**Background**

Blood draws often fail on patients with small or deep veins. Clinical research groups want a benchtop robot that finds a forearm vein and places the needle while a clinician watches. Each group orders one or two. We are a small instrument workshop and expect to build 20 a year. Our mills have three axes, one fitter builds each machine, and there is no money for injection moulds.

**Goals**

- Find a vein, measure its depth, and bring the needle tip within 1.5 mm of an aim point 4 mm deep.
- Serve forearms 60 to 90 mm thick, with the needle entering at 15 to 30 degrees.
- Search 90 x 90 mm of forearm, crossing it in 2 s.
- Push the needle with 8 N. Needle, holder and tube weigh 10 g.
- Rest on the skin over the vein with no more than 2 N.
- On a stop, freeze without dropping the needle. The clinician must then be able to free it without the computer.
- Take and return needles without anyone touching them. Whatever meets blood goes into the room's sharps bin.
- Sell for about 40,000 euros, with under 3,000 euros of tooling for the whole product.

**Constraints**

- Bench space, travel included: 400 mm wide, 450 mm deep, 400 mm high, not counting a hand-operated stop box and the leads to it and to the computer.
- At most 8 kg, so that one person can move it.
- No mains connection at the patient: 12 V, 30 W, 4 hours of work.
- The arm support carries 100 N.
- Where moving parts pass over the base, no gap may admit an 8 mm finger.
- Needle: winged, 21 gauge x 19 mm, with a 5 mm barrel.
- Computer: two USB-A and two six-pole IEEE 1394 sockets.

# The design

**What the forearm asks for**

Three loads set the structure: 8 N back along the needle, 100 N on the arm support, and the machine's own moving weight. Three motions must cover the forearm, and more must aim the needle. The 2 N limit on the skin matters most for imaging, because a flattened vein can't be hit.

**Seeing a vein without flattening it**

Near-infrared cameras map veins over a wide area but give poor depth. Ultrasound gives depth, but only under its own face. I use both: two cameras find the vein, and a 12 MHz probe looks into it.

The vertical stage can push with 25 N, so the probe can't be fixed to it. A force sensor would still depend on software. Instead the probe hangs in a holder that floats 35 mm upward on a small rail. At Z's lower end the pad is 57 mm above the tray, so a float of 25 mm would be used up on forearms over 82 mm, and only a switch would then prevent a hard push; 35 mm is enough for 57 + 35 = 92 mm. Probe, holder, shell and pad weigh about 0.17 kg, so the skin bears 0.17 x 9.81 = 1.7 N. A microswitch opens as the probe lifts, and Z stops.

**A gantry, with the needle arm beside the head**

Separate robot arms for probe and needle would need calibrating to each other and would strain the price. I choose a gantry of bought lead-screw stages: X and Y with 100 mm of travel, Z with 50 mm.

The needle arm could ride on Z with the probe, which would keep one needle angle for every forearm. But Z has no brake, so a screw and a motor's detent would then hold the needle's height. I hang the arm on its own rail on the other side of the Y beam and tie it to the Y carriage. Z then lifts only the imaging head, about 0.47 kg or 4.6 N, against 25 N. The price is that each forearm thickness has its own narrow band of needle angles.

**Carrying everything on X**

Head, arm and Z stage weigh about 1.1 kg. With Y fully forward they hang some 240 mm ahead of the X stage: 11 x 0.24 = 2.6 N m on a carriage 44 mm wide. So a profile rail runs 108 mm in front of the stage and shares the load. X moves about 3.8 kg. Reaching 58 mm/s in 0.1 s takes 3.8 x 0.58 = 2.2 N, and the needle adds up to 8 N, against 25 N.

The deck stands on four runners 6 mm wide, which pass through 6.8 mm slots. Its flat underside clears the lid by 0.9 mm, so no finger enters.

Base plate and deck are aluminium 6061. In steel these two would add about 3 kg and break the 8 kg limit.

**Eight newtons at the end of a small arm**

The needle arm has yaw, two pitch joints 45 mm apart, and an insertion slide. The needle lies 25.5 mm from joint 3, so the thrust's longest lever about joint 2 is 45 + 25.5 = 70.5 mm: 8 x 0.0705 = 0.56 N m. A 16 mm motor of 5 mN m with a 196:1 gearhead at 65% gives 0.64 N m; I rate it at 0.6, with 0.9 peak. Joint 3 needs 8 x 0.0255 = 0.20 N m. All three joints use the same unit, with a power-off brake.

Joint 1 has a different problem. Its torque is small, but the thrust tips it. Hung straight on the gearhead's 4 mm shaft, the arm would put about 0.7 N m of bending on it, far more than I expect such a gearhead to bear. So two flanged 10 x 15 x 4 bearings carry a stainless hub, and the shaft only turns it through a pin in two slots. Thrust acts at most 70.5 + 19 = 89.5 mm from their middle: 716 / 5 = 143 N on each, plus 4 N direct, against a static rating of 435 N.

Insertion uses an 8 mm motor with an M3 screw and a miniature rail. It is rated at exactly 8 N.

**Holding the needle and letting it go**

A mechanical gripper would need another motor at the hand. An electromagnet of 9 N holds a steel washer on a printed clip, while a V key takes the thrust. When the magnet goes off, a spring plunger throws the clip free.

A powered needle changer would add an eighth motor and controller. The clinician instead pulls a tray 16.5 mm forward by hand. Each needle arrives in its own cassette and returns to it, and the cassette goes whole into the sharps bin. A drip on the way back would fall on the arm tray, so a single-use sheet lies in the tray under the forearm, over both rims, and goes into the bin too. It reaches 5 mm behind the needle's last place over the tray.

**Making twenty a year**

Moulds would spend the tooling budget on one cover, so most covers, the arm rest and small housings are printed in ABS. Flat plates are laser-cut. Deck, mast, links and camera mounts are milled on three axes, with jigs for cross holes. The guard must let the clinician watch the needle, so the hood is 3 mm clear PETG, vacuum formed over the one large tool. A formed sheet has a bare edge, which a push-on trim covers.

The arm tray is 5 mm thick on four ribs 51.5 mm apart. Taken as a flat strip less its two strap slots, 100 N midway between two ribs gives 1,290 N mm / 446 mm³ = 2.9 MPa, and perhaps three times that, 8.7 MPa, at a slot's corner. Printed ABS bears about 15 MPa across its layers.

**Power, leads and the stop**

A 12 V, 10 Ah battery lies low in the base behind a side door and is charged in a separate dock. Controllers stack on the deck and the mast to save depth.

Five leads cross X in one sleeved loop. Leads to the computer lie in open deck ducts and end in plugs that fit the customer's sockets.

The stop button opens a relay and a transistor in series. The magnet and the joint controllers' logic are fed ahead of them, so the brakes close and the needle stays held. A second button breaks the magnet's supply directly.

**Building and servicing**

The base comes first, with the X stage in it and its rail left slack. The deck goes on with the mast already fitted, and is run to each end, which draws the rail parallel to the stage before it is tightened. Controllers, beam, Y and Z stages, arm and head follow. Motor 1's flange is tightened only after the hub has centred its shaft. Two thumb screws free the hood, and two more the battery door.

**Check against the brief**

- **Forearm 60 to 90 mm:** met for the probe, whose pad reaches 57 to 107 mm above the tray. I estimate needle angles near 26 degrees at 60 mm and 16 at 90 mm; to be tested.
- **Tip within 1.5 mm:** to be tested. Backlash of 0.3 degrees at joints 2 and 3 gives up to about 1.5 mm of total play in the needle's plane. If the thrust carries the joints across it, that alone uses up the limit, so they need less backlash or a preload spring. Joint 1's play, the calibration and the needle's bending come on top.
- **Search area and time:** met, 100 x 100 mm; 90 / 58 + 0.1 = 1.7 s with ramps of 0.1 s.
- **Needle thrust and load:** 8 N not shown. The insertion drive is rated at no more, and its guide's friction comes off that, so the thrust has to be measured, and a stronger drive fitted if it falls short. Joint 2 has a reserve of 6%, part of which the arm's own weight takes, but while the needle goes in its brake holds it, with 5 x 196 = 980 mN m against 560. The 10 g are small beside it.
- **Skin load:** 1.7 N of weight while the probe floats. The rail's friction and the pull of the probe's lead come on top, so the 2 N limit is to be tested. The float is enough for forearms up to 92 mm, or 90.5 mm at the elbow end, where the tray rises. Head and probe then stay under 300 mm, below the hood; only a hand that lifts the probe with Z at its top can push it against the hood. With Z at its lowest, the front camera hangs about 97 mm above the tray's elbow end, 7 mm over a 90 mm forearm, so its room above a thicker elbow is to be tested.
- **Stop and release:** met by the circuit for needle and arm joints while the battery lasts. Z has no brake, so its freeze is to be tested, and a brake added if the head sinks. Missed with a dead battery, which also frees the needle. It could then fall on the patient, so a small backup battery ahead of the release button must feed the magnet and the logic that switches it; its size, its charging and its place on the deck have to be worked out.
- **Needle handling and waste:** met for the exchange itself; clip, cassette, gel pad and drip sheet are thrown away with the needle. The clinician still handles its cap and tube. The running cost of clip, cassette, pad and sheet is not costed.
- **Bench space:** met by the gantry, about 345 x 400 x 346 mm with travel and the rear cable loop. Stretched out, the needle could reach some 60 mm past the hood in front, or some 100 mm past the tray's handle on the left, which would break the 450 and the 400 mm, so the controller limits the arm there.
- **Mass:** met by estimate, 6.5 to 7.1 kg against 8.
- **Supply:** 12 V met. 120 Wh / 30 W = 4 h, with no margin for an ageing battery, and with every drive at its peak the draw would be about 4.2 A, or 50 W. The controllers therefore cap the total at 30 / 12 = 2.5 A. Power and running time are to be tested; unless the mean draw stays well below 30 W, the pack has to grow. Under the cap gantry and arm move in turn, and the arm runs one motor at a time with its other joints braked. With 0.5 A always on, 1.2 A for the steppers and 0.78 A for a joint and its brake, that makes 2.48 A; whether the needle still gets its 8 N against closed brakes has to be tested.
- **Arm load:** met by estimate; about 8.7 MPa in the tray, against about 15.
- **Finger gap:** met; the slots are 6.8 mm wide, against 8.
- **Needle and computer:** met; the clip fits the 5 mm barrel, and there are two plugs of each kind.
- **Price and tooling:** not costed; a priced parts list and a quote for the tooling are needed before release. Printed covers, one large forming tool, bought stages and the hand-worked reloader serve them.

The clear hood guards the needle but doesn't hide it from the patient.

I haven't yet drawn the backup battery into the model that follows. It holds up the release.

design.py (build123d, millimetres) builds the pieces and their assembly, and ends with product, the parts list, where each made piece names the folder of its shop programs. Its other words: bodies: what moves as one, the first standing still; joins: how the copies of a body hold; joints: a tree, each at 0 in the pose drawn; stops: copies that meet at the end of a range; couples: gears, screws, belts and cables; followers: pushed along until they touch; cables: drawn only; order: each copy with the way it comes from, and how far; show: about six seconds of the product at work; beside: lies by the product; carries: the load of its use; yearly: how many are made in a year; spec: the ratings, loads, sizes and flows of such a product; drives: what moves each axis; tools: tool points with their payload; unit: two parts of one bought reducer or screw. Part 1 of 4:

FILE: design.py
"""A benchtop robot that draws blood: X, Y and Z stages, an imaging head and a four-axis needle arm under a clear hood."""

import functools
import math

from build123d import *


# ---------------------------------------------------------------- screws and their holes
PITCH = {2: 0.4, 2.5: 0.45, 3: 0.5, 4: 0.7}
CLEAR = {2: 2.4, 2.5: 2.9, 3: 3.4, 4: 4.5}  # ISO 273
SINK = {2: 4.3, 2.5: 5, 3: 6, 4: 8}  # counterbores for ISO 4762
CAP = {2: (3.8, 1.5), 2.5: (4.5, 2), 3: (5.5, 2.5), 4: (7, 3)}  # head, key
BUTTON = {3: (5.7, 1.65, 2), 4: (7.6, 2.2, 2.5)}  # head, height, key
PAN = {2.2: (4.2, 1.83), 2.9: (5.5, 2.41)}  # head, height
PILOT = {2.2: 1.7, 2.9: 2.3}
CSK = {2: (4.48, 1.24, 1.3), 3: (6.72, 1.86, 2)}  # ISO 10642: head, height, key
INSERT_L, NUT_H, LEAD_IN, SPRING_PIN = 4, 4, 0.3, (1.5, 14)
UP, DOWN, LEFT, RIGHT, FRONT, BACK = (0, 0, 1), (0, 0, -1), (-1, 0, 0), (1, 0, 0), (0, -1, 0), (0, 1, 0)

# ---------------------------------------------------------------- bought drives and guides
# Zaber LSM stage: x along the travel toward the motor, z up from its base
STAGE_W, STAGE_H, STAGE_END, STAGE_BASE_W, STAGE_FLOOR, STAGE_WALL, STAGE_WALL_H = 44, 21, 6, 32, 5, 6, 14
CARRIAGE_L, OVERTRAVEL, LONG_TRAVEL, SHORT_TRAVEL = 45, 1, 100, 50
LEAD, LEAD_SCREW_D, LEAD_SCREW_Z, STEPPER_W, STEPPER_L = 2.4384, 5, 10.25, 20, 43  # NEMA 08
LONG_L, SHORT_L = (travel + CARRIAGE_L + 2 * (STAGE_END + OVERTRAVEL) for travel in (LONG_TRAVEL, SHORT_TRAVEL))
FOOT_Y, FOOT_X = 13, (-55, -20, 20, 55)  # tapped holes under a long stage
TABLE_HOLE, STACK_HOLE, STACK_ROWS = 12.5, 6.5, (7, 18)  # tapped holes in a carriage
SIDE_HOLES = [(s, h) for s in (-19.5, -11.5) for h in (9, 18)]
TIE_HOLES = [(-37.5, 6), (-25.5, 6)]  # in the back of the short stage
# profile rails: rail width, rail height, hole pitch, screw, carriage width, length, height, holes along, across
MGN9 = dict(w=9, h=6.5, pitch=20, screw=3, sink=3.5, block_w=20, block_l=40, top=10, along=16, across=15)
MGN7 = dict(w=7, h=4.8, pitch=15, screw=2, sink=2.3, block_w=17, block_l=22.5, top=8, along=8, across=12)
MR3W = dict(w=6, h=2.7, pitch=10, screw=2, block_w=12, block_l=15, top=4.5, along=4.5)
# 16 mm gearmotor; its shaft has a flat, and a cross hole square to that
MOTOR_D, GEARHEAD_L, MOTOR_L, BRAKE_L, ENCODER_L = 16, 24, 24, 7, 5
SHAFT_D, SHAFT_FLAT, SHAFT_CLEAR, FACE_HOLE, SPIGOT_D, SPIGOT_H = 4, 1.5, 4.5, 5.5, 7, 1
SPIGOT_SEAT, SPIGOT_DEPTH = SPIGOT_D + 0.1, SPIGOT_H + 0.2
GEARMOTOR_L, SOCKET_R = GEARHEAD_L + MOTOR_L + BRAKE_L + ENCODER_L, MOTOR_D / 2 + 1.75
# flanged ball bearing F6700ZZ; its shields lie sunk between the lands of its rings
BEARING_BORE, BEARING_D, BEARING_W, BEARING_RIM_D, BEARING_RIM_T, BEARING_LANDS, SHIELD_SINK = 10, 15, 4, 16.5, 0.8, (11.2, 14.2), 0.2

# ---------------------------------------------------------------- base
PAD, PAD_T, PLATE_T, BASE_HALF, BASE_Y = 34, 4, 4.76, 93, (-140, 159)
PADS = [(x, y) for y in (-119, -32, 97) for x in (-70, 0, 70)]
Z_BASE = PAD_T + PLATE_T
REST_HALF, REST_Y, REST_T, GRID_T, GRID_PITCH, GRID_DOT, GRID_DEPTH, GRID_N = 91, -68, 4, 1.52, 7, 4, 0.2, 7
REST_W, RIB_PITCH, RIB_T, RIB_W, WINDOW = 122, 51.5, 6, 96, (26, 80)
REST_HOLES = [(x, y) for x in (-72, 72) for y in (-54.5, 54.5)]
TRAY_HALF, TRAY_W, TRAY_R, TRAY_T, TRAY_TILT, TRAY_Z = 92, 112, 115, 5, 2, 13
TRAY_PIN, TRAY_PIN_DEPTH, TRAY_SCREW, TRAY_LUG_T = (-73.6, 42, -2), 5.6, (81.6, 20, -7.3), 4  # in pairs under the tray's two ends
STRAP_X, STRAP_Y, STRAP_W, STRAP_T, LEASH_X = -62, 30.5, 20, 1.5, 84.5  # the wrist's strap and the tourniquet's leash
SHEET_X, SHEET_T = (-50, 80), 0.5  # the drip sheet lies between them
BOX_Y, BOX_H, BOX_WALL, BOX_LID, BOX_SEAM = (11, 159), 39, 3, 2, 84
BOX_HOLES = [(-86, 19), (86, 19), (-86, 115), (86, 135), (-46, 154)]
RISER_H, RISER_W, RISER_L = 15.4, 15.875, 32
SHIM_T = 0.5  # under the X stage and behind the Z stage; chosen in steps of 0.01, so that a stage and the rail beside it don't strain each other
STAGE_SEAT = RISER_H + SHIM_T
X_STAGE = (9.5, 133)
X_RAIL_Y, X_RAIL_L, RAIL_BAR_W, RAIL_BAR_X, RAIL_BAR_TAP, RAIL_BAR_CLEAR = 25, 155, 12, (-60, 0, 60), 8.5, 4.8  # coarse holes let the bar line up with the stage
RAIL_BAR_H = STAGE_SEAT + STAGE_H - MGN9["top"]
RUNNER_W, RUNNER_H, RUNNER_SLOT = 6, 3, 6.8  # the deck stands on four runners, faced in one cut, which pass through slots too narrow for a finger
COVER_Y, COVER_T, COVER_EAR, COVER_SCREWS = 110, 1.52, 10, [(x, BOX_Y[1] + 4) for x in (-70, 60)]  # over the X stage
BATTERY, BATTERY_Y, BATTERY_PLAY, FOAM, FOAM_Y, FOAM_SQUEEZE = (171, 73, 36), 73, 0.3, (4, 20, 20), 24, 0.3
BAY_RIB_Y, BAY_RIB_T, BLADES, BLADE, BLADE_Z, BLADE_PLAY = 15, 4, (-8, 4), (8, 0.8, 6), 13, 0.6  # the battery's keyed socket
BAY_GUIDE_T, BAY_LEAD = (4.6, 3), 2  # the battery's guides in front and behind
BATTERY_X = BASE_HALF - BOX_WALL - (1 - FOAM_SQUEEZE) * FOAM[0] - BATTERY[0] / 2
DOOR_Y, DOOR_PLAY, DOOR_SCREWS = (24, 122), 0.3, [(30, 18), (116, 8)]  # the battery's door on the elbow side
PANEL_Z, FUSE_X, SWITCH_X, GROMMET_X, STOP_X, GROMMET_D, SLEEVE_D = 8.5, -82, -64, -28, 81, 11, 8  # rear panel
USB_PLUG, FIREWIRE_PLUG, USB_X, FIREWIRE_X, HOST_Y, DATA_D = (16, 8, 12, 4.5), (15, 10, 11, 5.4), (0, 66), (44, 22), 260, 4.5  # the leads to the computer end on the bench
STOP_BOX, STOP_HALF, STOP_H, RELEASE_Y = (185, -150), 22, 30, 34  # the stop and release buttons stand in front, by the patient's elbow

# ---------------------------------------------------------------- deck: all that X carries; z from the deck's top
DECK_HALF, DECK_T, DECK_TAP = 94, 12, 6.5
Z_DECK = Z_BASE + STAGE_SEAT + STAGE_H + RUNNER_H + DECK_T
DUCT_X, DUCT_W, DUCT_Y, DUCT_DEPTH = -15, 14, 88, 8  # cable duct
DATA_X, DATA_Y, DATA_DEPTH, DATA_CLAMP_Y = X_STAGE[0], 107, 5, 132  # an open duct behind the pedestal, which the leads of probe and cameras are laid into
MAST_X, MAST_Y, MAST_W, MAST_T, MAST_H, GROOVE_X, GROOVE = -3, 55, 40, 20, 158, 10, 7
MAST_FOOT_HOLES, MAST_TOP_HOLES, MAST_DOWELS, DOWEL_DEPTH = [(-12, 4), (12, 4), (0, -4)], [(0, -5), (0, 5)], [(-16.5, -5), (16.5, -5)], 5
STRUT_T, STRUT_Y, STRUT_Z, STRUT_MAST_Z, STRUT_BEAM_Z = 6.35, 2, (72, 206), (80, 100), (171, 191)
STRUT_HOLES = {4: STRUT_MAST_Z, 3: STRUT_BEAM_Z}
BEAM_Y, BEAM_H, BEAM_W, BEAM_T = (-138, 65), 47.625, 23.812, 4  # stock angle
BEAM_X = MAST_X - MAST_W / 2
Y_STAGE_Y, Y_STAGE_Z = BEAM_Y[0] + LONG_L / 2, BEAM_T + 0.5 + STAGE_W / 2
ARM_RAIL_L = 150
PED_X, PED_Y, PED_LOW, PED_HIGH, PED_WALL, PED_R, PLINTH_H, PED_TIER = (-92, 84), (15, 106), 50, 64, 2.5, 10, 14, 30
PED_POSTS, PED_POST_D, PED_POST_Z, PED_POST_FLOOR = [(-27, 24), (-27, 98), (75, 25), (40, 111.5)], 9, 19, 6
PED_SPLIT, PED_PLAY = BEAM_X + PED_WALL, 0.4  # its two covers part at the step
TIE_D, TIE_FOOT, TIE_Y, CLAMP_Y, LEAD_Z = 12, 1.5, 143, 120, 122  # cable ties and clamps
PORT, PORT_END = (MAST_X + MAST_W / 2 + TIE_FOOT + 1 + TIE_D / 2, MAST_Y), 36  # where the head's leads come down
STEP_BOX, STEP_BOX_X, STEP_BOX_Z, STEP_BOX_HOLE, SOCKET_PITCH = (60, 32, 20), 14, (42, 89), 10, 9.5
EPOS, EPOS_HOLES, EPOS_AT = (55, 40), (49, 34), [(-59.5, 41), (-59.5, 82.5)]
BOARD_T, LOW_POST, HIGH_POST = 1.6, 8, 18
POWER_BOARD, POWER_HOLES, POWER_AT = (60, 70), (53, 63), (50.5, 66.5)
POWER_PLUGS = {"supply": (-15, 29), "stop": (0, 30), "logic": (15, 30), "steppers": (25, 21), "joints": (25, 11), "control": (25, -14), "release": (-16, -31), "magnet": (-4, -30), "lamp 1": (6, -30), "lamp 2": (16, -30)}
ADAPTER, ADAPTER_AT, ADAPTER_HOLE = (24, 34, 12), (7, 85), 13
# hood: it leaves its tool leaning to the rear; rows of angle about the hub, crown radius, rise of the crown over the side walls
HOOD_T, HOOD_HALF, HOOD_DRAFT, HOOD_LEAN, HOOD_CREASE_R, HOOD_HUB, BEAD_R = 3, 95, 1.5, 15, 15, -40, 3.5
HOOD_ROWS = [(-15, 185, 13), (0, 183, 15), (15, 191, 19), (30, 208, 25), (45, 229, 31), (60, 251, 36), (75, 275, 41), (90, 284, 41), (105, 285, 37), (118, 270, 19), (130, 236, 4), (141, 221, 3), (153, 216, 3), (165, 222, 3)]
RIM_X, RIM_ARCH = 90, [(-195, 212), (-180, 206.5), (-165, 202), (-148, 199), (-122, 194)]
RIM_BROW = [(0, -179.5, 208.5), (35, -178.5, 207.5), (62, -176, 206), (79, -173.5, 204.5), (87, -167.5, 202.5), (89.5, -159, 201)]
RIM_RIGHT = [(-88, 184), (-52, 171), (-22, 168), (4, 164), (17, 137), (18, 90), (18, 40), (18, -10)]  # behind the probe it is set back for the travel of the camera and its leads
RIM_LEFT = [(-100, 183), (-80, 167), (-60, 156), (-35, 152), (-10, 152), (8, 152), (19, 147), (23, 135), (24, 116), (25, 99), (30, 88), (42, 84), (66, 84), (90, 84), (104, 79), (110, 66), (111, 45), (111, 20), (111, -10)]
HOOD_SCREWS, HOOD_FOOT_T, HOOD_FOOT_HALF, GLUE, THUMB_L = [(-62, 147), (62, 147)], 11, 78, 0.05, 16
HOOD_DOWELS = [(-45, 151), (45, 151)]  # they keep the hood from tipping while its screws are out
# reloader
SLIDER_X, SLIDER_Y, SLIDER_L, SLIDER_BLOCK_Y = (-78, -44), 68, 70, 76
SHUTTLE_Z, SHUTTLE_T, SHUTTLE_BACK, NEST_Y, NEST_TILT, NEST_AT = PED_LOW + MGN7["top"], 3, 90, 2, 15, (-19, 61.5)
NEST_PLAY, NEST_WALL, NEST_FLOOR, NEST_H, NEST_LEAD, NEST_X, TAB = 0.2, 2, 3, 3.5, 1.2, (-22, 5), (11, 14)  # the cassette, along the needle from the gap between the clip's jaws
SHEATH_X, SHEATH_H, ROOF_X, ROOF_Z, GUTTER_Z = (18, 41), 7, 30.5, (11.8, 13.3), -1.5  # its sheath
SLOT_HALF, RIM_Z, RIM_T, KEEL_X, KEEL_Z = 3.7, -0.5, 1.6, (-41, 2), -9  # the cassette's slot, and its seat on the tray
HANDLE_T, LEG_X, STRIKE_Y, LATCH_Z, LATCH_L, LATCH_T = 5, -99, 62, 39, 12, 6

# ---------------------------------------------------------------- imaging head
HEAD_Y, Z_STAGE_Z, Z_CARRIAGE_Z = -74, 229.5, 225.5
Y_CARRIAGE_X = BEAM_X + BEAM_T + STAGE_H
PROBE_X, PROBE_Y, PROBE_D, HOLDER_HALF, HOLDER_R, HOLDER_Z, HOLDER_PLAY = 51, -80, 32, 18.5, 14, (-24, 30), 0.7
Z_HEAD = 192  # top of the camera frame; heights in the head count from here
EAR_T, EAR_H, EAR_X, EAR_R = 8, 27, (-45, -14), 4
SLIT_X, SLIT_W, LUG_Y, LUG_X, LUG_Z, FLANGE_WALL = -2, 1.5, 22.5, (-10, 6), (9, 23), 4
FLOAT, FLOAT_X, FLOAT_Y, FLOAT_Z, FLOAT_LOW = 35, -19, 19.5, (3, 68), 3.5  # the probe floats on an upright rail behind its holder; FLOAT_LOW: the carriage's lower end
TIE_ARM, TIE_ARM_Y = (5, 12), 47  # the arm for the head's cable tie
TOUCH, TOUCH_X, TOUCH_Z, TOUCH_PITCH, TOUCH_PIVOT, TOUCH_SWING = (12.8, 5.8, 6.5), -19.5, -2.5, 6.5, (-5, 5), 19  # Omron D2F; the hanging probe holds its lever down
FRAME_X, FRAME_Y, FRAME_H, FRAME_BAR = (-27, 23.5), (-37, 23.5), 14, 6  # FRAME_H: leaves 2 over the tip's shell when the probe has floated right up
FRAME_HOLES, WEDGE_L, WEDGE_HOLE, WEDGE_HOLE_Z, WEDGE_T = [(-23, -18), (-23, 2)], 42, 8, -7, 12
WEDGE_AT = (-16, 12)  # along the frame's right and rear side
REAR_RISE = 2  # the rear camera stands higher, so that it passes over the pedestal with Z down
CAMERA, CAMERA_TILT, CAMERA_DROP, CAMERA_HOLE = (36, 40, 16), 30, -14, 15
LAMP_BOARD, LAMP_HOLES, LAMP_PLUG, LENS_D = (32, 36), [(-12, 14), (12, -14)], (-8, -15), 13
PROBE_CAP_Z, PROBE_CAP_H, PROBE_BUTTON = 61, 10, (-17, 0, -42)
RIDGE_W, RIDGE_H, RIDGE_Z = 3, 1.2, (-23, -12)  # the ridge that marks the probe's scan plane looks along x, as the needle does
TIP_X, TIP_Z, TIP_SCREW = -6, -78, (12.5, -3.5)  # the probe's face; the screws of its shell
PROBE_TIP = [(12, 0), (16.3, 5), (16, 10), (13, 19), (12, 27)]
SHELL = [(13.5, -8), (16.6, -4), (19, 1), (20.5, 8), (19, 14), (16, 21), (15, 25)]
GEL_H, GEL_R, GEL_NECK, GEL_FLANGE, GEL_FLANGE_H, GEL_SQUEEZE = 11, 7.5, 8, 9.2, 5.8, 0.8

# ---------------------------------------------------------------- needle arm; origin where joints 1 and 2 cross
ARM_X, ARM_Y, ARM_Z = -43.5, PROBE_Y, Z_DECK + MAST_H - 20
LINK_T, GAP, LINK_R, LINK_2, LINK_2_ANGLE, NEEDLE_ANGLE = 5, 0.5, 8.5, 45, 51, 18
LINK_1_TOP, LINK_1_HALF, LINK_1_FRONT, LINK_1_R, LINK_CHAMFER = 14, 11, -8, 4, 0.6
EYE, EYE_D, EYE_SLIT, SET_SCREW_TURN = (LINK_2 - 10, LINK_R + 2.5), 5.5, 2.381, 205
BLOCK_Y = 5
LINK_2_Y = BLOCK_Y + LINK_T + GAP
CHEEK_Y = LINK_2_Y + LINK_T + GAP
SEAT_Z = LINK_1_TOP + GAP + LINK_T
BRACKET_HALF, BRACKET_T, BRACKET_TOP, BRACKET_FOOT, BRACKET_R, NOSE_R, GUARD_T, GUARD_Z = 11.5, 4, 57, -13, 5, 11, 3.04, (23, 35)
# joint 1: two bearings, back to back in the bracket, carry the arm on a hub, and the gearhead only turns it
BEARING_SPAN, BEARING_SEAT, BEARING_SHIM_D = 5, BEARING_D - 0.01, 12  # the seat is a light press fit; the shim is chosen in steps of 0.01, so that the pair has no end play
HUB_HEAD_D, HUB_HEAD_T, HUB_FOOT_D, HUB_FLAT, HUB_FLAT_L, HUB_PLAY = 11.5, 1, 8, 3.5, 4, 0.01  # it slides into the bearings and into link 1
DRIVE_PIN, DRIVE_SLOT_L = (SPRING_PIN[0], 8), 2.5  # the pin in shaft 1 lies in two slots of the hub, so it passes torque and no end load
MOUNT_WEB, MOUNT_PLAY, MOUNT_NOTCH, MOUNT_RELIEF, MOUNT_HOLES = 2.5, 0.3, 9.5, 6.5, [(6.1, y) for y in (-8.5, 8.5)]  # motor 1's flange
BEARING_Z = (LINK_1_TOP + SHIM_T, LINK_1_TOP + SHIM_T + BEARING_SPAN + BEARING_W)
BOSS_Z = (BEARING_Z[0] + BEARING_RIM_T, BEARING_Z[1] - BEARING_RIM_T)
MOUNT_TOP = BEARING_Z[1] + HUB_HEAD_T + GAP + MOUNT_WEB
MOUNT_RECESS = BEARING_RIM_D + MOUNT_PLAY
# along the needle from joint 3 (u), across it downward (v), and to the rear (w)
SPINDLE_V, SPINDLE_D, DRIVE_D, DRIVE_U, FLANGE_D, FLANGE_T, COLLAR_D, COLLAR_L = 3.5, 3, 8, (-17, 17), 9.5, 1, 4.5, 2.5
BLOCK_U, BLOCK_V, BLOCK_W, BLOCK_R = (10, 17), 11, -6, 7.5
GUIDE_V, GUIDE_W, GUIDE_U, GUIDE_BLOCK_U = -4, -2.5, (1, 87), 58  # the rail runs on through the housing
GUIDE_HOLES = range(GUIDE_U[0] + 3, GUIDE_U[1], MR3W["pitch"])
HOUSING_U, HOUSING_HALF, HOUSING_TOP, POCKET_PLAY = 50, 10.5, -12, 0.3
NUT_U, NUT_W, NUT_SCREW_W, NUT_GRIP, NUT_CLEAR = (50.5, 56.5), (-2.2, 8.2), 5.7, 3, 2.6  # the nut's lug is screwed to the floor of its pocket
PINCH_W, PINCH_V, PINCH_L = -5.8, 11, 10  # the set screw that holds the carriage against its pocket's flank
MAGNET_U, MAGNET_D, MAGNET_L, PAD_V, WASHER_T, WASHER_HOLE = 76, 13, 11, 20, 1.52, 2.2
MAGNET_PLUG, MAGNET_PLUG_V, MAGNET_PLUG_W = (6, 3.2, 5), 13.5, 4  # below the spindle block, so that the lead clears it
EJECTOR_U, EJECTOR_D, EJECTOR_L, EJECTOR_PIN, EJECTOR_STROKE = 64.5, 3, 8, 1.5, 1.5  # a spring plunger throws the clip off the dead magnet
NEEDLE_V, BARREL_D, BARREL_U, HUB_END, NEEDLE_L, NEEDLE_D = 25.5, 5, (66, 95), 104, 19, 0.8  # 21 G x 19 winged needle
JAW_U, JAW_HALF, JAW_GAP, JAW_BARB, JAW_GRIP, JAW_TIP, CLIP_T = (77, 95), 3.5, 2.4, 0.3, 0.1, 3, 2
WING_V, FORK_W, FORK_L = NEEDLE_V + 2, (4, 5.2), 4  # the clip's fork lies on the wings
KEYS, KEY_W, KEY_H, KEY_PLAY = [(57, 60), (84, 86)], 3.2, 1.1, 0.15  # V keys on the hand's pad; the rear one takes the needle's thrust

Y_RANGE = [Y_STAGE_Y - HEAD_Y + side * LONG_TRAVEL / 2 for side in (-1, 1)]
Z_RANGE = [Z_STAGE_Z - Z_CARRIAGE_Z + side * SHORT_TRAVEL / 2 for side in (-1, 1)]
INSERT_RANGE = [DRIVE_U[1] + FLANGE_T - HOUSING_U, 20]
DOCKED, DRAWN, NESTED, LIFTED = -20, -30, -9, -12.5  # insertion with the point in the cassette and clear of its roof; joint 3 with the clip in the nest and clear of its walls
COLLAR_U = NUT_U[1] + INSERT_RANGE[1]
# each joint homes at a low current on one end of its range: 1 and 3 on a stop pin, 2 on link 1's top plate
YAW, WRIST_RANGE, STOP_PIN, STOP_PIN_R = 45, [-50, 112], (2, 8), 10.5
PLATE_CORNER = (LINK_1_HALF, LINK_1_TOP - LINK_T)
SHOULDER_RANGE = [-95, round(LINK_2_ANGLE + math.degrees(math.atan2(*PLATE_CORNER[::-1]) - math.asin(LINK_R / math.hypot(*PLATE_CORNER))), 2)]
RELOAD_TRAVEL = NEST_Y - ARM_Y - Y_RANGE[1]
LATCH_Y = STRIKE_Y - PAN[2.2][1] - RELOAD_TRAVEL - LATCH_L / 2


# ================================================================ features
def sin(degrees):
    return math.sin(math.radians(degrees))


def cos(degrees):
    return math.cos(math.radians(degrees))


def spots(points, way):
    """Places on a face whose outward normal is way."""
    return [Plane(p, z_dir=way).location for p in points]


def corners(along, across, centre=(0, 0)):
    return [(centre[0] + i * along / 2, centre[1] + j * across / 2) for i in (-1, 1) for j in (-1, 1)]


def level(points, z):
    return [(x, y, z) for x, y in points]


def both(half):
    return -half, half


def block(xs, ys, zs, mode=Mode.ADD):
    with Locations((xs[0], ys[0], zs[0])):
        Box(xs[1] - xs[0], ys[1] - ys[0], zs[1] - zs[0], align=Align.MIN, mode=mode)


def cut(xs, ys, zs):
    block(xs, ys, zs, Mode.SUBTRACT)


def rounded(xs, ys, z, radius):
    """A rectangle with round corners, at height z."""
    with BuildSketch(Plane.XY.offset(z)) as sketch:
        with Locations((sum(xs) / 2, sum(ys) / 2)):
            RectangleRounded(xs[1] - xs[0], ys[1] - ys[0], radius)
    return sketch.sketch


def post(d, height, places):
    with Locations(*places):
        Cylinder(d / 2, height, align=(Align.CENTER, Align.CENTER, Align.MIN))


def bore(d, depth, places):
    with Locations(*places):
        Cylinder(d / 2, depth, align=(Align.CENTER, Align.CENTER, Align.MAX), mode=Mode.SUBTRACT)


def tapped(size, depth, places):
    """A blind thread, drilled three pitches deeper."""
    bore(size, depth, places)
    bore(size - PITCH[size], depth + 3 * PITCH[size], places)


def reamed(d, depth, places):
    """A blind hole for a dowel, drilled 1 deeper."""
    bore(d, depth, places)
    bore(d - 0.2, depth + 1, places)


def counterbored(size, sunk, depth, places):
    bore(SINK[size], sunk, places)
    bore(CLEAR[size], depth, places)


def countersunk(depth, places, size=3):
    bore(CLEAR[size], depth, places)
    with Locations(*places):
        Cone(size / 2, CSK[size][0] / 2, CSK[size][1], align=(Align.CENTER, Align.CENTER, Align.MAX), mode=Mode.SUBTRACT)


def lead_in(d, places, size=LEAD_IN):
    """Chamfers the mouth of a bore."""
    with Locations(*places):
        Cone(d / 2 - size, d / 2 + size, 2 * size, align=(Align.CENTER, Align.CENTER, Align.MAX), mode=Mode.SUBTRACT)


def hexagon(across_flats, z):
    with BuildSketch(Plane.XY.offset(z)) as sketch:
        RegularPolygon(across_flats / 2, 6, major_radius=False)
    return sketch.sketch


def rail_holes(rail, length):
    count = int((length - rail["pitch"] / 2) // rail["pitch"]) + 1
    return [(k - (count - 1) / 2) * rail["pitch"] for k in range(count)]


def free_holes(rail, length, block_at):
    """The rail's holes that its carriage leaves open to a driver."""
    return [s for s in rail_holes(rail, length) if abs(s - block_at) > rail["block_l"] / 2 + 3]


# ================================================================ where things stand
BASE, DECK = Pos(0, 0, Z_BASE), Pos(0, 0, Z_DECK)
GRID = BASE * Pos(0, REST_Y, 0)
REST = GRID * Pos(0, 0, GRID_T)
TRAY_ON_REST = Pos(0, 0, TRAY_Z) * Rot(0, -TRAY_TILT, 0)
MAST = DECK * Pos(MAST_X, MAST_Y, 0)
BEAM = DECK * Pos(BEAM_X, 0, MAST_H)
STRUT = DECK * Plane((BEAM_X - STRUT_T, MAST_Y, 0), x_dir=BACK, z_dir=RIGHT).location
STAGE_X = BASE * Plane((*X_STAGE, STAGE_SEAT), x_dir=LEFT, z_dir=UP).location
STAGE_Y = BEAM * Plane((BEAM_T, Y_STAGE_Y, Y_STAGE_Z), x_dir=BACK, z_dir=RIGHT).location
STAGE_Z = Plane((Y_CARRIAGE_X, HEAD_Y, Z_STAGE_Z), x_dir=UP, z_dir=RIGHT).location
X_RAIL = BASE * Pos(0, X_RAIL_Y, RAIL_BAR_H)
ARM_RAIL = BEAM * Plane((0, Y_STAGE_Y, Y_STAGE_Z), x_dir=BACK, z_dir=LEFT).location
SLIDERS = [DECK * Plane((x, SLIDER_Y, PED_LOW), x_dir=BACK, z_dir=UP).location for x in SLIDER_X]
SHUTTLE = DECK * Pos(0, 0, SHUTTLE_Z)
NEST_ON_SHUTTLE = Pos(NEST_AT[0], NEST_Y, NEST_AT[1] - SHUTTLE_Z) * Rot(0, NEST_TILT, 0)
NEST = SHUTTLE * NEST_ON_SHUTTLE
LATCH = DECK * Plane((PED_X[0], LATCH_Y, LATCH_Z), x_dir=BACK, z_dir=LEFT).location
STEP_BOXES = [MAST * Plane((0, side * MAST_T / 2, z), x_dir=RIGHT, z_dir=(0, side, 0)).location for side, z in ((-1, STEP_BOX_Z[0]), (1, STEP_BOX_Z[0]), (-1, STEP_BOX_Z[1]))]
HEAD = Pos(PROBE_X, PROBE_Y, Z_HEAD)
TIP = HEAD * Pos(TIP_X, 0, TIP_Z)
CARRIAGE_FACE = Y_CARRIAGE_X + STAGE_H - PROBE_X
FLOAT_RAIL = HEAD * Plane((FLOAT_X, FLOAT_Y, sum(FLOAT_Z) / 2), x_dir=UP, z_dir=BACK).location
FLOAT_BLOCK_Z, FLOAT_STOP_Z, FLANGE_Y = FLOAT_LOW + MGN7["block_l"] / 2, FLOAT_LOW + MGN7["block_l"] + FLOAT, FLOAT_Y + MGN7["top"]
TOUCH_AT = HEAD * Pos(TOUCH_X, FRAME_Y[1], TOUCH_Z)
WEDGES = [HEAD * Pos(FRAME_X[1], WEDGE_AT[0], 0), HEAD * Pos(WEDGE_AT[1], FRAME_Y[1], REAR_RISE) * Rot(0, 0, 90)]
CAMERA_ON_WEDGE = Pos(WEDGE_T, 0, CAMERA_DROP) * Rot(0, CAMERA_TILT, 0)
CAMERAS = [wedge * CAMERA_ON_WEDGE for wedge in WEDGES]
LAMP_ON_CAMERA = Pos(CAMERA[0] / 2, 0, -CAMERA[2]) * Rot(180, 0, 0)
ARM = Pos(ARM_X, ARM_Y, ARM_Z)
GUARD = ARM * Plane((0, -BRACKET_HALF, 0), x_dir=RIGHT, z_dir=FRONT).location
UPPER = ARM * Plane((0, LINK_2_Y, 0), x_dir=(-cos(LINK_2_ANGLE), 0, -sin(LINK_2_ANGLE)), z_dir=BACK).location
JOINT_3 = ARM.position + LINK_2 * Vector(-cos(LINK_2_ANGLE), 0, -sin(LINK_2_ANGLE))
NEEDLE_WAY = Vector(cos(NEEDLE_ANGLE), 0, -sin(NEEDLE_ANGLE))
HAND = Plane(JOINT_3, x_dir=NEEDLE_WAY, z_dir=BACK).location
MOTORS = [
    ARM * Plane((0, 0, MOUNT_TOP), x_dir=FRONT, z_dir=DOWN).location,
    ARM * Plane((0, CHEEK_Y + LINK_T, 0), x_dir=RIGHT, z_dir=FRONT).location,
    UPPER * Plane((LINK_2, 0, LINK_T), x_dir=RIGHT, z_dir=DOWN).location,
]
SHAFTS = [  # 2 and 3 each with its flat toward the set screw of its link
    MOTORS[0],
    UPPER * Plane((0, 0, 2 * LINK_T + GAP), x_dir=(cos(SET_SCREW_TURN), sin(SET_SCREW_TURN), 0), z_dir=DOWN).location,
    HAND * Plane((0, 0, LINK_2_Y + LINK_T), x_dir=LEFT, z_dir=DOWN).location,
]
CROSS_HOLES = [shaft * Pos(0, 0, 1.5 * LINK_T + GAP) for shaft in SHAFTS]
HUBS = [ARM * Plane((0, 0, LINK_1_TOP - LINK_T / 2), x_dir=FRONT, z_dir=DOWN).location, *CROSS_HOLES[1:]]  # the middle of each link's bore: x to its set screw, y along its spring pin
YAW_BEARINGS = [ARM * Plane((0, 0, z), z_dir=inward).location for z, inward in zip(BEARING_Z, (UP, DOWN))]
ENCODERS = [motor * Rot(0, 0, turn) for motor, turn in zip(MOTORS, (0, 200, 25))]  # the third one's socket looks away from the hood's wall
DRIVE, NEEDLE = (HAND * Plane((0, v, 0), x_dir=BACK, z_dir=RIGHT).location for v in (SPINDLE_V, NEEDLE_V))
GUIDE = HAND * Pos(0, GUIDE_V, GUIDE_W)
MAGNET = HAND * Plane((MAGNET_U, PAD_V - WASHER_T, 0), z_dir=BACK).location
EJECTOR = HAND * Plane((EJECTOR_U, PAD_V, 0), z_dir=BACK).location
SCREW_IN_STAGE = Plane((0, 0, LEAD_SCREW_Z), x_dir=BACK, z_dir=RIGHT).location
LAMPS = [camera * LAMP_ON_CAMERA for camera in CAMERAS]
EPOS_Z = (LOW_POST, LOW_POST + BOARD_T + HIGH_POST)
DOOR = BASE * Plane((BASE_HALF - BOX_WALL, 0, 0), x_dir=BACK, z_dir=RIGHT).location
TIES = [  # in the base box, on the mast, on the head's bracket
    BASE * Pos(GROMMET_X, TIE_Y, 0),
    MAST * Plane((MAST_W / 2, 0, LEAD_Z), x_dir=BACK, z_dir=RIGHT).location,
    HEAD * Plane((CARRIAGE_FACE + TIE_ARM[0], TIE_ARM_Y - 4, FLOAT_STOP_Z + TIE_ARM[1] / 2), x_dir=BACK, z_dir=RIGHT).location,
]
PANEL = {x: BASE * Plane((x, BOX_Y[1], PANEL_Z), x_dir=RIGHT, z_dir=BACK).location for x in (FUSE_X, SWITCH_X, GROMMET_X, STOP_X)}
TRAY, PACK = REST * TRAY_ON_REST, BASE * Pos(BATTERY_X, BATTERY_Y, 0)

# hole patterns that two pieces share
RISER_X = [X_STAGE[0] - s for s in (FOOT_X[0], FOOT_X[-1])]
RISER_HOLES = [(x, X_STAGE[1] + y) for x in RISER_X for y in both(FOOT_Y)]
RAIL_BAR_HOLES = [(x, X_RAIL_Y) for x in RAIL_BAR_X]
X_RAIL_SCREWS = free_holes(MGN9, X_RAIL_L, 0)
ARM_RAIL_SCREWS = free_holes(MGN7, ARM_RAIL_L, ARM_Y - Y_STAGE_Y)
SLIDER_SCREWS = [(x, SLIDER_Y + s) for x in SLIDER_X for s in free_holes(MGN7, SLIDER_L, SLIDER_BLOCK_Y - SLIDER_Y)]
SLIDER_BLOCK_HOLES = [corners(MGN7["across"], MGN7["along"], (x, SLIDER_BLOCK_Y)) for x in SLIDER_X]
DECK_STAGE_HOLES = corners(2 * TABLE_HOLE, 2 * TABLE_HOLE, X_STAGE)
DECK_RAIL_HOLES = corners(MGN9["along"], MGN9["across"], (0, X_RAIL_Y))
DECK_MAST_HOLES = [(MAST_X + x, MAST_Y + y) for x, y in MAST_FOOT_HOLES]
DECK_DOWELS = [(MAST_X + x, MAST_Y + y) for x, y in MAST_DOWELS]
TRAY_PINS, TRAY_SCREWS = ([(x, side * y, z) for side in (-1, 1)] for x, y, z in (TRAY_PIN, TRAY_SCREW))
EPOS_POSTS = [hole for at in EPOS_AT for hole in corners(*EPOS_HOLES, at)]
POWER_POSTS = corners(*POWER_HOLES, POWER_AT)
ADAPTER_HOLES = [(ADAPTER_AT[0], ADAPTER_AT[1] + y) for y in both(ADAPTER_HOLE)]
DECK_THREADS = {2.5: EPOS_POSTS + POWER_POSTS, 3: PED_POSTS + ADAPTER_HOLES, 4: HOOD_SCREWS}
MAST_THREADS = [  # size, depth, face, points
    (3, 8, FRONT, [(0, -MAST_T / 2, z + dz) for z in STEP_BOX_Z for dz in both(STEP_BOX_HOLE)]),
    (3, 8, BACK, [(0, MAST_T / 2, STEP_BOX_Z[0] + dz) for dz in both(STEP_BOX_HOLE)]),
    (4, 10, DOWN, level(MAST_FOOT_HOLES, 0)),
    (4, 9.5, UP, level(MAST_TOP_HOLES, MAST_H)),
    (4, 11, LEFT, [(-MAST_W / 2, STRUT_Y, z) for z in STRUT_MAST_Z]),
]
BEAM_STAGE_HOLES = [(Y_STAGE_Y + s, Y_STAGE_Z + t) for s in FOOT_X for t in both(FOOT_Y)]
BEAM_STRUT_HOLES = [(0, MAST_Y + STRUT_Y, z - MAST_H) for z in STRUT_BEAM_Z]
BEAM_FLANGE_HOLES = [(MAST_W / 2 + x, MAST_Y + y, BEAM_T) for x, y in MAST_TOP_HOLES]
STACK_HOLES = [(s, t) for s in both(STACK_HOLE) for t in STACK_ROWS]
STACK_IN_Z_STAGE = [(STAGE_Y.position.Z + t - Z_STAGE_Z, s) for s, t in STACK_HOLES]
EAR_Y = HEAD_Y - STAGE_W / 2 - PROBE_Y
EAR_HOLES = [(Y_CARRIAGE_X + h - PROBE_X, Z_CARRIAGE_Z + s - Z_HEAD) for s, h in SIDE_HOLES]
UPRIGHT_X, TIE_X = BEAM_X - MGN7["top"] - ARM_X, Y_CARRIAGE_X - SHIM_T - ARM_X
UPRIGHT_HOLES = corners(MGN7["along"], MGN7["across"], (0, STAGE_Y.position.Z - ARM_Z))
TIE_IN_BRACKET = [(HEAD_Y - t - ARM_Y, Z_STAGE_Z + s - ARM_Z) for s, t in TIE_HOLES]
GUARD_HOLES = [(UPRIGHT_X - BRACKET_T / 2, z) for z in GUARD_Z]
TOUCH_HOLES = [(TOUCH_X + x, TOUCH_Z) for x in both(TOUCH_PITCH / 2)]
FRAME_THREADS = [  # size, depth, face, points
    (3, 6, RIGHT, [(FRAME_X[1], WEDGE_AT[0] + s, WEDGE_HOLE_Z) for s in both(WEDGE_HOLE)]),
    (3, 6, BACK, [(WEDGE_AT[1] + s, FRAME_Y[1], WEDGE_HOLE_Z + REAR_RISE) for s in both(WEDGE_HOLE)]),
    (2, 6, BACK, [(x, FRAME_Y[1], z) for x, z in TOUCH_HOLES]),
]
FLOAT_RAIL_HOLES = [(FLOAT_X, FLOAT_Y, sum(FLOAT_Z) / 2 + s) for s in rail_holes(MGN7, FLOAT_Z[1] - FLOAT_Z[0])]
FLANGE_HOLES = [(x, FLANGE_Y + FLANGE_WALL, z) for x, z in corners(MGN7["across"], MGN7["along"], (FLOAT_X, FLOAT_BLOCK_Z))]
GRID_DOTS = [tuple((k - (GRID_N - 1) / 2) * GRID_PITCH for k in (column, row)) for row in range(GRID_N) for column in range(GRID_N)[:: -1 if row % 2 else 1]]
DRIVE_PIN_Z = CROSS_HOLES[0].position.Z - ARM_Z
YAW_PIN = ((LINK_1_HALF + STOP_PIN[0] / 2) / cos(YAW), 0)
WRIST_PIN_TURN = math.degrees(math.asin((BLOCK_R + STOP_PIN[0] / 2) / STOP_PIN_R)) - (LINK_2_ANGLE + NEEDLE_ANGLE + WRIST_RANGE[0])
WRIST_PIN = (LINK_2 - STOP_PIN_R * cos(WRIST_PIN_TURN), STOP_PIN_R * sin(WRIST_PIN_TURN))
GUIDE_BLOCK_HOLES = [GUIDE_BLOCK_U + s for s in both(MR3W["along"] / 2)]
FACE_SINK, DECK_SINK, MAST_SINK, UPRIGHT_SINK, CAMERA_GRIP, FRAME_TAP, GUARD_TAP, GUIDE_SINK, HOUSING_SINK = 2.2, 6, 4.5, 2, 4, 10, 4, 2.7, 1


# ================================================================ base
def make_base_plate():
    with BuildPart() as plate:
        extrude(rounded(both(BASE_HALF), BASE_Y, 0, 3), PLATE_T)
        bore(CLEAR[3], PLATE_T, level(RISER_HOLES + BOX_HOLES, PLATE_T))
        bore(RAIL_BAR_CLEAR, PLATE_T, level(RAIL_BAR_HOLES, PLATE_T))
        bore(3, PLATE_T, [(x, REST_Y + y, PLATE_T) for x, y in REST_HOLES])
    return plate.part


def make_pad():
    with BuildPart() as pad:
        extrude(rounded(both(PAD / 2), both(PAD / 2 - 5), 0, 2), PAD_T)
    return pad.part


def make_grid_plate():
    """The cameras are calibrated on its 7 x 7 dots, with the arm rest taken off. They are cut through the matt black paint, so they stand bright in infrared light."""
    with BuildPart() as plate:
        extrude(rounded(both(REST_HALF - 2), both(REST_W / 2 - 1), 0, 3), GRID_T)
        bore(CLEAR[3], GRID_T, level(REST_HOLES, GRID_T))
        bore(GRID_DOT, GRID_DEPTH, level(GRID_DOTS, GRID_T))
    return plate.part


def make_rest_frame():
    with BuildPart() as frame:
        extrude(rounded(both(REST_HALF), both(REST_W / 2), 0, 4), REST_T)
        fillet(frame.edges().group_by(Axis.Z)[-1], 2)
        with BuildSketch():
            with GridLocations(RIB_PITCH, 0, 4, 1):
                RectangleRounded(RIB_T, RIB_W, 2.5)
        extrude(amount=TRAY_Z + 20)
        with Locations(TRAY_ON_REST * Pos(0, 0, TRAY_R) * Rot(0, 90, 0)):  # the ribs' saddles
            Cylinder(TRAY_R + TRAY_T, 2 * TRAY_HALF, mode=Mode.SUBTRACT)
        with BuildSketch():
            with GridLocations(RIB_PITCH, 0, 3, 1):
                RectangleRounded(*WINDOW, 4)
        extrude(amount=REST_T, mode=Mode.SUBTRACT)
        countersunk(REST_T, level(REST_HOLES, REST_T))
        bore(3.2, TRAY_PIN_DEPTH, [TRAY_ON_REST * place for place in spots(TRAY_PINS, RIGHT)])
        seats = [TRAY_ON_REST * place for place in spots(TRAY_SCREWS, RIGHT)]
        post(7, 4, [seat * Pos(0, 0, -4) for seat in seats])
        bore(4, INSERT_L + 1.5, seats)
    return frame.part


def tray_section(thickness):
    """The section of the arm tray, or of a layer round it."""
    middle = TRAY_R + TRAY_T / 2
    edge = TRAY_R - math.sqrt(middle**2 - (TRAY_W / 2) ** 2)
    with BuildSketch(Plane.YZ) as section:
        with BuildLine(mode=Mode.PRIVATE):
            hollow = ThreePointArc((-TRAY_W / 2, edge), (0, -TRAY_T / 2), (TRAY_W / 2, edge))
        SlotArc(hollow, thickness)
    return section.sketch


def make_tray():
    """Slides onto two pins at the hand end and is screwed at the elbow end, so that neither an elbow nor its straps can lift it."""
    with BuildPart() as tray:
        extrude(tray_section(TRAY_T), TRAY_HALF, both=True)
        chamfer(tray.faces().filter_by(Axis.X).edges(), 1)
        for x, y, z in TRAY_PINS:
            with BuildSketch(Plane.XZ.offset(-y)):
                Polygon((x, z - 4), (x + 8, z - 4), (x + 24, z + 7), (x, z + 7), align=None)
            extrude(amount=5, both=True)
        bore(3.1, TRAY_PIN_DEPTH, spots(TRAY_PINS, LEFT))
        for x, y, z in TRAY_SCREWS:
            block((x, x + TRAY_LUG_T), (y - 4.5, y + 4.5), (z - 3.7, z + 6.3))
        bore(CLEAR[3], TRAY_LUG_T, spots(TRAY_SCREWS, LEFT))
        with BuildSketch():  # slots for the strap and the leash
            with Locations(*[(STRAP_X, y) for y in both(STRAP_Y)]):
                RectangleRounded(STRAP_W + 1, STRAP_T + 1, 0.5)
            with Locations((LEASH_X, 0)):
                RectangleRounded(STRAP_T + 1, STRAP_W + 1, 0.5)
        extrude(amount=2 * TRAY_T, both=True, mode=Mode.SUBTRACT)
    return tray.part


def runners(holes, z, width=RUNNER_W, travel=0):
    """The deck's runners, one for each row of these holes; or, with their travel, the slots that they pass through."""
    xs, ys = (sorted(set(values)) for values in zip(*holes))
    with BuildSketch(Plane.XY.offset(z)) as rows:
        with Locations(*[(sum(xs) / 2, y) for y in ys]):
            SlotCenterToCenter(xs[1] - xs[0] + travel, width)
    return rows.sketch


def runner_slots(holes, z):
    return runners(holes, z, RUNNER_SLOT, LONG_TRAVEL + 2 * OVERTRAVEL)

def make_base_box():
    """Hides the battery, the X stage and its rail, and carries fuse, main switch and the stop button's socket."""
    inner_x, inner_y = both(BASE_HALF - BOX_WALL), (BOX_Y[0] + BOX_WALL, BOX_Y[1] - BOX_WALL)
    bay_y, low, ceiling = [BATTERY_Y + y for y in both(BATTERY[1] / 2 + BATTERY_PLAY)], STAGE_SEAT - 3, BOX_H - BOX_LID
    with BuildPart() as box:
        extrude(rounded(both(BASE_HALF), BOX_Y, 0, 2), BOX_H)
        cut(inner_x, inner_y, (0, ceiling))
        cut((inner_x[1], BASE_HALF), DOOR_Y, (0, ceiling))
        cut((inner_x[0], BASE_HALF), (COVER_Y, DOOR_Y[1]), (ceiling, BOX_H))
        cut(inner_x, (COVER_Y, inner_y[1]), (ceiling, BOX_H))
        for x, y in BOX_HOLES:
            extrude(rounded((x - 5, x + 5), (y - 4.5, y + 5), 0, 3), low if y > DOOR_Y[1] else BOX_H - 1)
        passage = MGN9["block_l"] / 2 + 2  # the front guide is broken where it is lowered past the rail's carriage
        for side in (-1, 1):  # the battery slides in between these blocks and guides
            xs = sorted((side * (inner_x[1] - 9), side * inner_x[1]))
            block(xs, (inner_y[0], bay_y[0]), (0, BOX_H - 1))
            block(xs, (bay_y[1], DOOR_Y[1] + (6 if side > 0 else -2)), (0, low))
            block(sorted((side * passage, side * inner_x[1])), (bay_y[0] - BAY_GUIDE_T[0], bay_y[0]), (0, low))
        block(inner_x, (bay_y[1], bay_y[1] + BAY_GUIDE_T[1]), (0, low))
        with BuildSketch():  # their lead-ins
            for x, y, flare in ((inner_x[1], bay_y[0], -BAY_LEAD), (inner_x[1], bay_y[1], BAY_LEAD), (-passage, bay_y[0], -BAY_LEAD)):
                Polygon(*[(x, y), (x, y + flare), (x - 3 * BAY_LEAD, y)][:: 1 if flare > 0 else -1], align=None)
        extrude(amount=ceiling, mode=Mode.SUBTRACT)
        for y in both(BAY_RIB_Y):  # it stops on these ribs, which flank its socket
            block((inner_x[0], BATTERY_X - BATTERY[0] / 2), [BATTERY_Y + y + t for t in both(BAY_RIB_T / 2)], (0, BOX_H - 1))
        cut((inner_x[0], BATTERY_X - BATTERY[0] / 2), (BATTERY_Y, DOOR_Y[1]), (BLADE_Z - 3, BLADE_Z + 3))  # the way for the socket's leads
        for x, y in COVER_SCREWS:
            extrude(rounded((x - COVER_EAR / 2, x + COVER_EAR / 2), (inner_y[1], y + COVER_EAR / 2), BOX_H, 1), -12)
        cut(both(BASE_HALF), (COVER_Y, BOX_Y[1] + COVER_EAR), (BOX_H - COVER_T, BOX_H))
        bore(PILOT[2.9], 9, level(COVER_SCREWS, BOX_H - COVER_T))
        bore(PILOT[2.9], 10, spots(level(BOX_HOLES, 0), DOWN))
        bore(4, INSERT_L + 2, spots([(inner_x[1], y, z) for y, z in DOOR_SCREWS], RIGHT))
        cut(both(LONG_TRAVEL / 2 + MGN9["block_l"] / 2 + 2), (X_RAIL_Y - 11, X_RAIL_Y + 11), (ceiling, BOX_H - COVER_T))  # room for the rail's carriage
        extrude(runner_slots(DECK_RAIL_HOLES, ceiling), BOX_LID, mode=Mode.SUBTRACT)
        cut((-BASE_HALF, 0), [X_STAGE[1] + y for y in both(STEPPER_W / 2 + 1)], (STAGE_SEAT - 1, BOX_H))
        cut((-BASE_HALF, 0.6 - BASE_HALF), (BOX_SEAM - 0.5, BOX_SEAM + 0.5), (0, BOX_H))  # seam
        for x, d in ((FUSE_X, 12.4), (STOP_X, 8.4), (GROMMET_X, GROMMET_D)):
            bore(d, BOX_WALL, spots([(x, BOX_Y[1], PANEL_Z)], BACK))
        cut((GROMMET_X - 1.5, GROMMET_X + 1.5), (inner_y[1], BOX_Y[1]), (PANEL_Z, BOX_H))  # the base's leads are laid in from above, with their plugs on; the stage cover shuts the slit
        cut([SWITCH_X + x for x in both(19.2 / 2)], (inner_y[1], BOX_Y[1]), [PANEL_Z + z for z in both(12.9 / 2)])
    return box.part


def make_stage_cover():
    """Shuts the box over the X stage; its screws stand behind the deck's path."""
    with BuildPart() as cover:
        extrude(rounded(both(BASE_HALF), (COVER_Y + 0.2, BOX_Y[1]), 0, 2), COVER_T)
        for x, y in COVER_SCREWS:
            extrude(rounded((x - COVER_EAR / 2, x + COVER_EAR / 2), (y - COVER_EAR, y + COVER_EAR / 2), 0, 1), COVER_T)
        bore(CLEAR[3], COVER_T, level(COVER_SCREWS, COVER_T))
        extrude(runner_slots(DECK_STAGE_HOLES, 0), COVER_T, mode=Mode.SUBTRACT)
    return cover.part


def make_battery_door():
    """Lies flush in the box's side; its foam pads press the battery into its socket, against two ribs."""
    with BuildPart() as door:
        extrude(rounded((DOOR_Y[0] + DOOR_PLAY, DOOR_Y[1] - DOOR_PLAY), (DOOR_PLAY, BOX_H - BOX_LID - DOOR_PLAY), 0, 1), BOX_WALL)
        bore(CLEAR[3], BOX_WALL, level(DOOR_SCREWS, BOX_WALL))
        cut((BOX_SEAM - 0.5, BOX_SEAM + 0.5), (0, BOX_H), (BOX_WALL - 0.6, BOX_WALL))
    return door.part


def make_riser():
    with BuildPart() as riser:
        block(both(RISER_W / 2), both(RISER_L / 2), (0, RISER_H))
        bore(CLEAR[3], RISER_H, [(0, y, RISER_H) for y in both(FOOT_Y)])
    return riser.part


def make_rail_bar():
    with BuildPart() as bar:
        block(both(X_RAIL_L / 2), both(RAIL_BAR_W / 2), (0, RAIL_BAR_H))
        tapped(3, RAIL_BAR_TAP, [(x, 0, RAIL_BAR_H) for x in X_RAIL_SCREWS])
        tapped(4, RAIL_BAR_TAP, spots([(x, 0, 0) for x in RAIL_BAR_X], DOWN))
    return bar.part


# ================================================================ deck
def deck_ducts():
    """Each duct's floor and depth."""
    return [(rounded((x - DUCT_W / 2, x + DUCT_W / 2), (y, BOX_Y[1] + 10), -depth, 6), depth) for x, y, depth in ((DUCT_X, DUCT_Y, DUCT_DEPTH), (DATA_X, DATA_Y, DATA_DEPTH))]


def make_deck():
    """Its underside is flat where it overhangs the base box, so that it has no edge to catch a finger."""
    with BuildPart() as deck:
        extrude(rounded(both(DECK_HALF), BOX_Y, -DECK_T, 3), DECK_T)
        for holes in (DECK_STAGE_HOLES, DECK_RAIL_HOLES):
            extrude(runners(holes, -DECK_T), -RUNNER_H)
        for floor, depth in deck_ducts():
            extrude(floor, depth, mode=Mode.SUBTRACT)
        counterbored(3, DECK_SINK, DECK_T + RUNNER_H, level(DECK_STAGE_HOLES + DECK_RAIL_HOLES, 0))
        counterbored(4, MAST_SINK, DECK_T, spots(level(DECK_MAST_HOLES, -DECK_T), DOWN))
        reamed(3, DOWEL_DEPTH, level(DECK_DOWELS, 0))
        reamed(4, DOWEL_DEPTH, level(HOOD_DOWELS, 0))
        for size, points in DECK_THREADS.items():
            tapped(size, DECK_TAP, level(points, 0))
    return deck.part


def make_mast():
    with BuildPart() as mast:
        block(both(MAST_W / 2), both(MAST_T / 2), (0, MAST_H))
        for x in both(GROOVE_X):  # cable grooves
            cut((x - GROOVE / 2, x + GROOVE / 2), (-MAST_T / 2, GROOVE - MAST_T / 2), (0, MAST_H))
        for size, depth, outward, points in MAST_THREADS:
            tapped(size, depth, spots(points, outward))
        bore(3, DOWEL_DEPTH + 2, spots(level(MAST_DOWELS, 0), DOWN))
        lead_in(3, spots(level(MAST_DOWELS, 0), DOWN))
    return mast.part


def make_strut():
    with BuildPart() as strut:
        extrude(rounded(both(MAST_T / 2), STRUT_Z, 0, 4), STRUT_T)
        for size, heights in STRUT_HOLES.items():
            bore(CLEAR[size], STRUT_T, [(STRUT_Y, z, STRUT_T) for z in heights])
    return strut.part


def make_beam():
    """An angle that carries the Y stage on its elbow side and the needle arm's rail on its hand side."""
    with BuildPart() as beam:
        block((0, BEAM_T), BEAM_Y, (0, BEAM_H))
        block((0, BEAM_W), BEAM_Y, (0, BEAM_T))
        countersunk(BEAM_T, spots([(0, y, z) for y, z in BEAM_STAGE_HOLES], LEFT))
        bore(2, BEAM_T, spots([(0, Y_STAGE_Y + s, Y_STAGE_Z) for s in ARM_RAIL_SCREWS], LEFT))
        bore(3, BEAM_T, spots(BEAM_STRUT_HOLES, LEFT))
        bore(CLEAR[4], BEAM_T, BEAM_FLANGE_HOLES)
    return beam.part


def pedestal_plan(inset, z):
    with BuildSketch(Plane.XY.offset(z)) as plan:
        with Locations((sum(PED_X) / 2, sum(PED_Y) / 2)):
            Rectangle(PED_X[1] - PED_X[0] - 2 * inset, PED_Y[1] - PED_Y[0] - 2 * inset)
        fillet(plan.vertices().group_by(Axis.Y)[0], PED_R - inset)
        fillet(plan.vertices().group_by(Axis.Y)[-1], max(4 - inset, 0.5))
    return plan.sketch


def make_plinth():
    with BuildPart() as plinth:
        extrude(pedestal_plan(0, 0), PLINTH_H)
        extrude(pedestal_plan(PED_WALL, 0), PLINTH_H, mode=Mode.SUBTRACT)
        for x, y in PED_POSTS:
            wall = PED_Y[y > MAST_Y] + (-1 if y > MAST_Y else 1)
            block((x - 2, x + 2), sorted((y, wall)), (0, PLINTH_H))
        post(PED_POST_D, PED_POST_Z, level(PED_POSTS, 0))
        bore(CLEAR[3], PED_POST_Z, level(PED_POSTS, PED_POST_Z))
    return plinth.part


@functools.cache
def pedestal():
    """The shell over the controllers, before it is parted into two covers."""
    with BuildPart() as cover:
        with BuildSketch(Plane.XZ):
            Polygon((PED_X[0], PLINTH_H), (PED_X[1], PLINTH_H), (PED_X[1], PED_HIGH), (BEAM_X, PED_HIGH), (BEAM_X, PED_LOW), (PED_X[0], PED_LOW), align=None)
        extrude(amount=-PED_Y[1])
        extrude(pedestal_plan(0, 0), PED_HIGH, mode=Mode.INTERSECT)
        fillet([e for z in (PED_LOW, PED_HIGH) for e in cover.edges().filter_by_position(Axis.Z, z - 0.1, z + 0.1) if abs(e.center().X - BEAM_X) > 0.1], 2)
        with BuildPart(mode=Mode.SUBTRACT):
            extrude(pedestal_plan(PED_WALL, 0), PED_HIGH - PED_WALL)
            cut((PED_X[0], BEAM_X + PED_WALL), PED_Y, (PED_LOW - PED_WALL, PED_HIGH))
        with BuildPart(mode=Mode.SUBTRACT):  # the line between its two tiers
            extrude(pedestal_plan(-1, PED_TIER), 0.6)
            extrude(pedestal_plan(0.5, PED_TIER), 0.6, mode=Mode.SUBTRACT)
        for x, y in PED_POSTS:
            top = PED_POST_Z + PED_POST_FLOOR if y > PED_Y[1] else PED_HIGH if x > BEAM_X else PED_LOW
            post(PED_POST_D, top - PED_POST_Z, [(x, y, PED_POST_Z)])
            if y > PED_Y[1]:  # a lug outside the rear wall
                block((x - PED_POST_D / 2, x + PED_POST_D / 2), (PED_Y[1] - 1, y), (PED_POST_Z, top))
            else:
                bore(SINK[3], top - PED_POST_Z - PED_POST_FLOOR, [(x, y, top)])
            bore(CLEAR[3], top, [(x, y, top)])
        extrude(rounded((BEAM_X - PED_PLAY, PORT_END), [MAST_Y + y for y in both(MAST_T / 2 + PED_PLAY)], PLINTH_H, 1), PED_HIGH, mode=Mode.SUBTRACT)  # for mast and leads
    return cover.part


def make_low_cover():
    """Over the joint controllers; it carries the reloader, and lifts off to the hand side."""
    stop_x = sum(SLIDER_X) / 2
    with BuildPart() as cover:
        add(pedestal())
        split(bisect_by=Plane.YZ.offset(PED_SPLIT), keep=Keep.BOTTOM)
        post(7, INSERT_L + 2, level(SLIDER_SCREWS, PED_LOW - INSERT_L - 2))
        bore(3, INSERT_L + 1, level(SLIDER_SCREWS, PED_LOW))
        block((stop_x - 11, stop_x + 11), (SHUTTLE_BACK, PED_Y[1] - 2), (PED_LOW - 1, SHUTTLE_Z + SHUTTLE_T))  # the reloader's rear stop
        block((PED_X[0] + 1, PED_X[0] + 8), (LATCH_Y - 3, LATCH_Y + 3), (LATCH_Z - 6.5, PED_LOW - 1))
        bore(PILOT[2.2], 7, spots([(PED_X[0], LATCH_Y, LATCH_Z + z) for z in both(4)], LEFT))
    return cover.part


def make_high_cover():
    """Over the stepper controllers and the power board; it slides off to the elbow side."""
    with BuildPart() as cover:
        add(pedestal())
        split(bisect_by=Plane.YZ.offset(PED_SPLIT + PED_PLAY), keep=Keep.TOP)
    return cover.part


def hood_half(y, z):
    """Half the hood's width: its side walls lean in toward the crown."""
    return HOOD_HALF - math.tan(math.radians(HOOD_DRAFT)) * (y * sin(HOOD_LEAN) + z * cos(HOOD_LEAN))
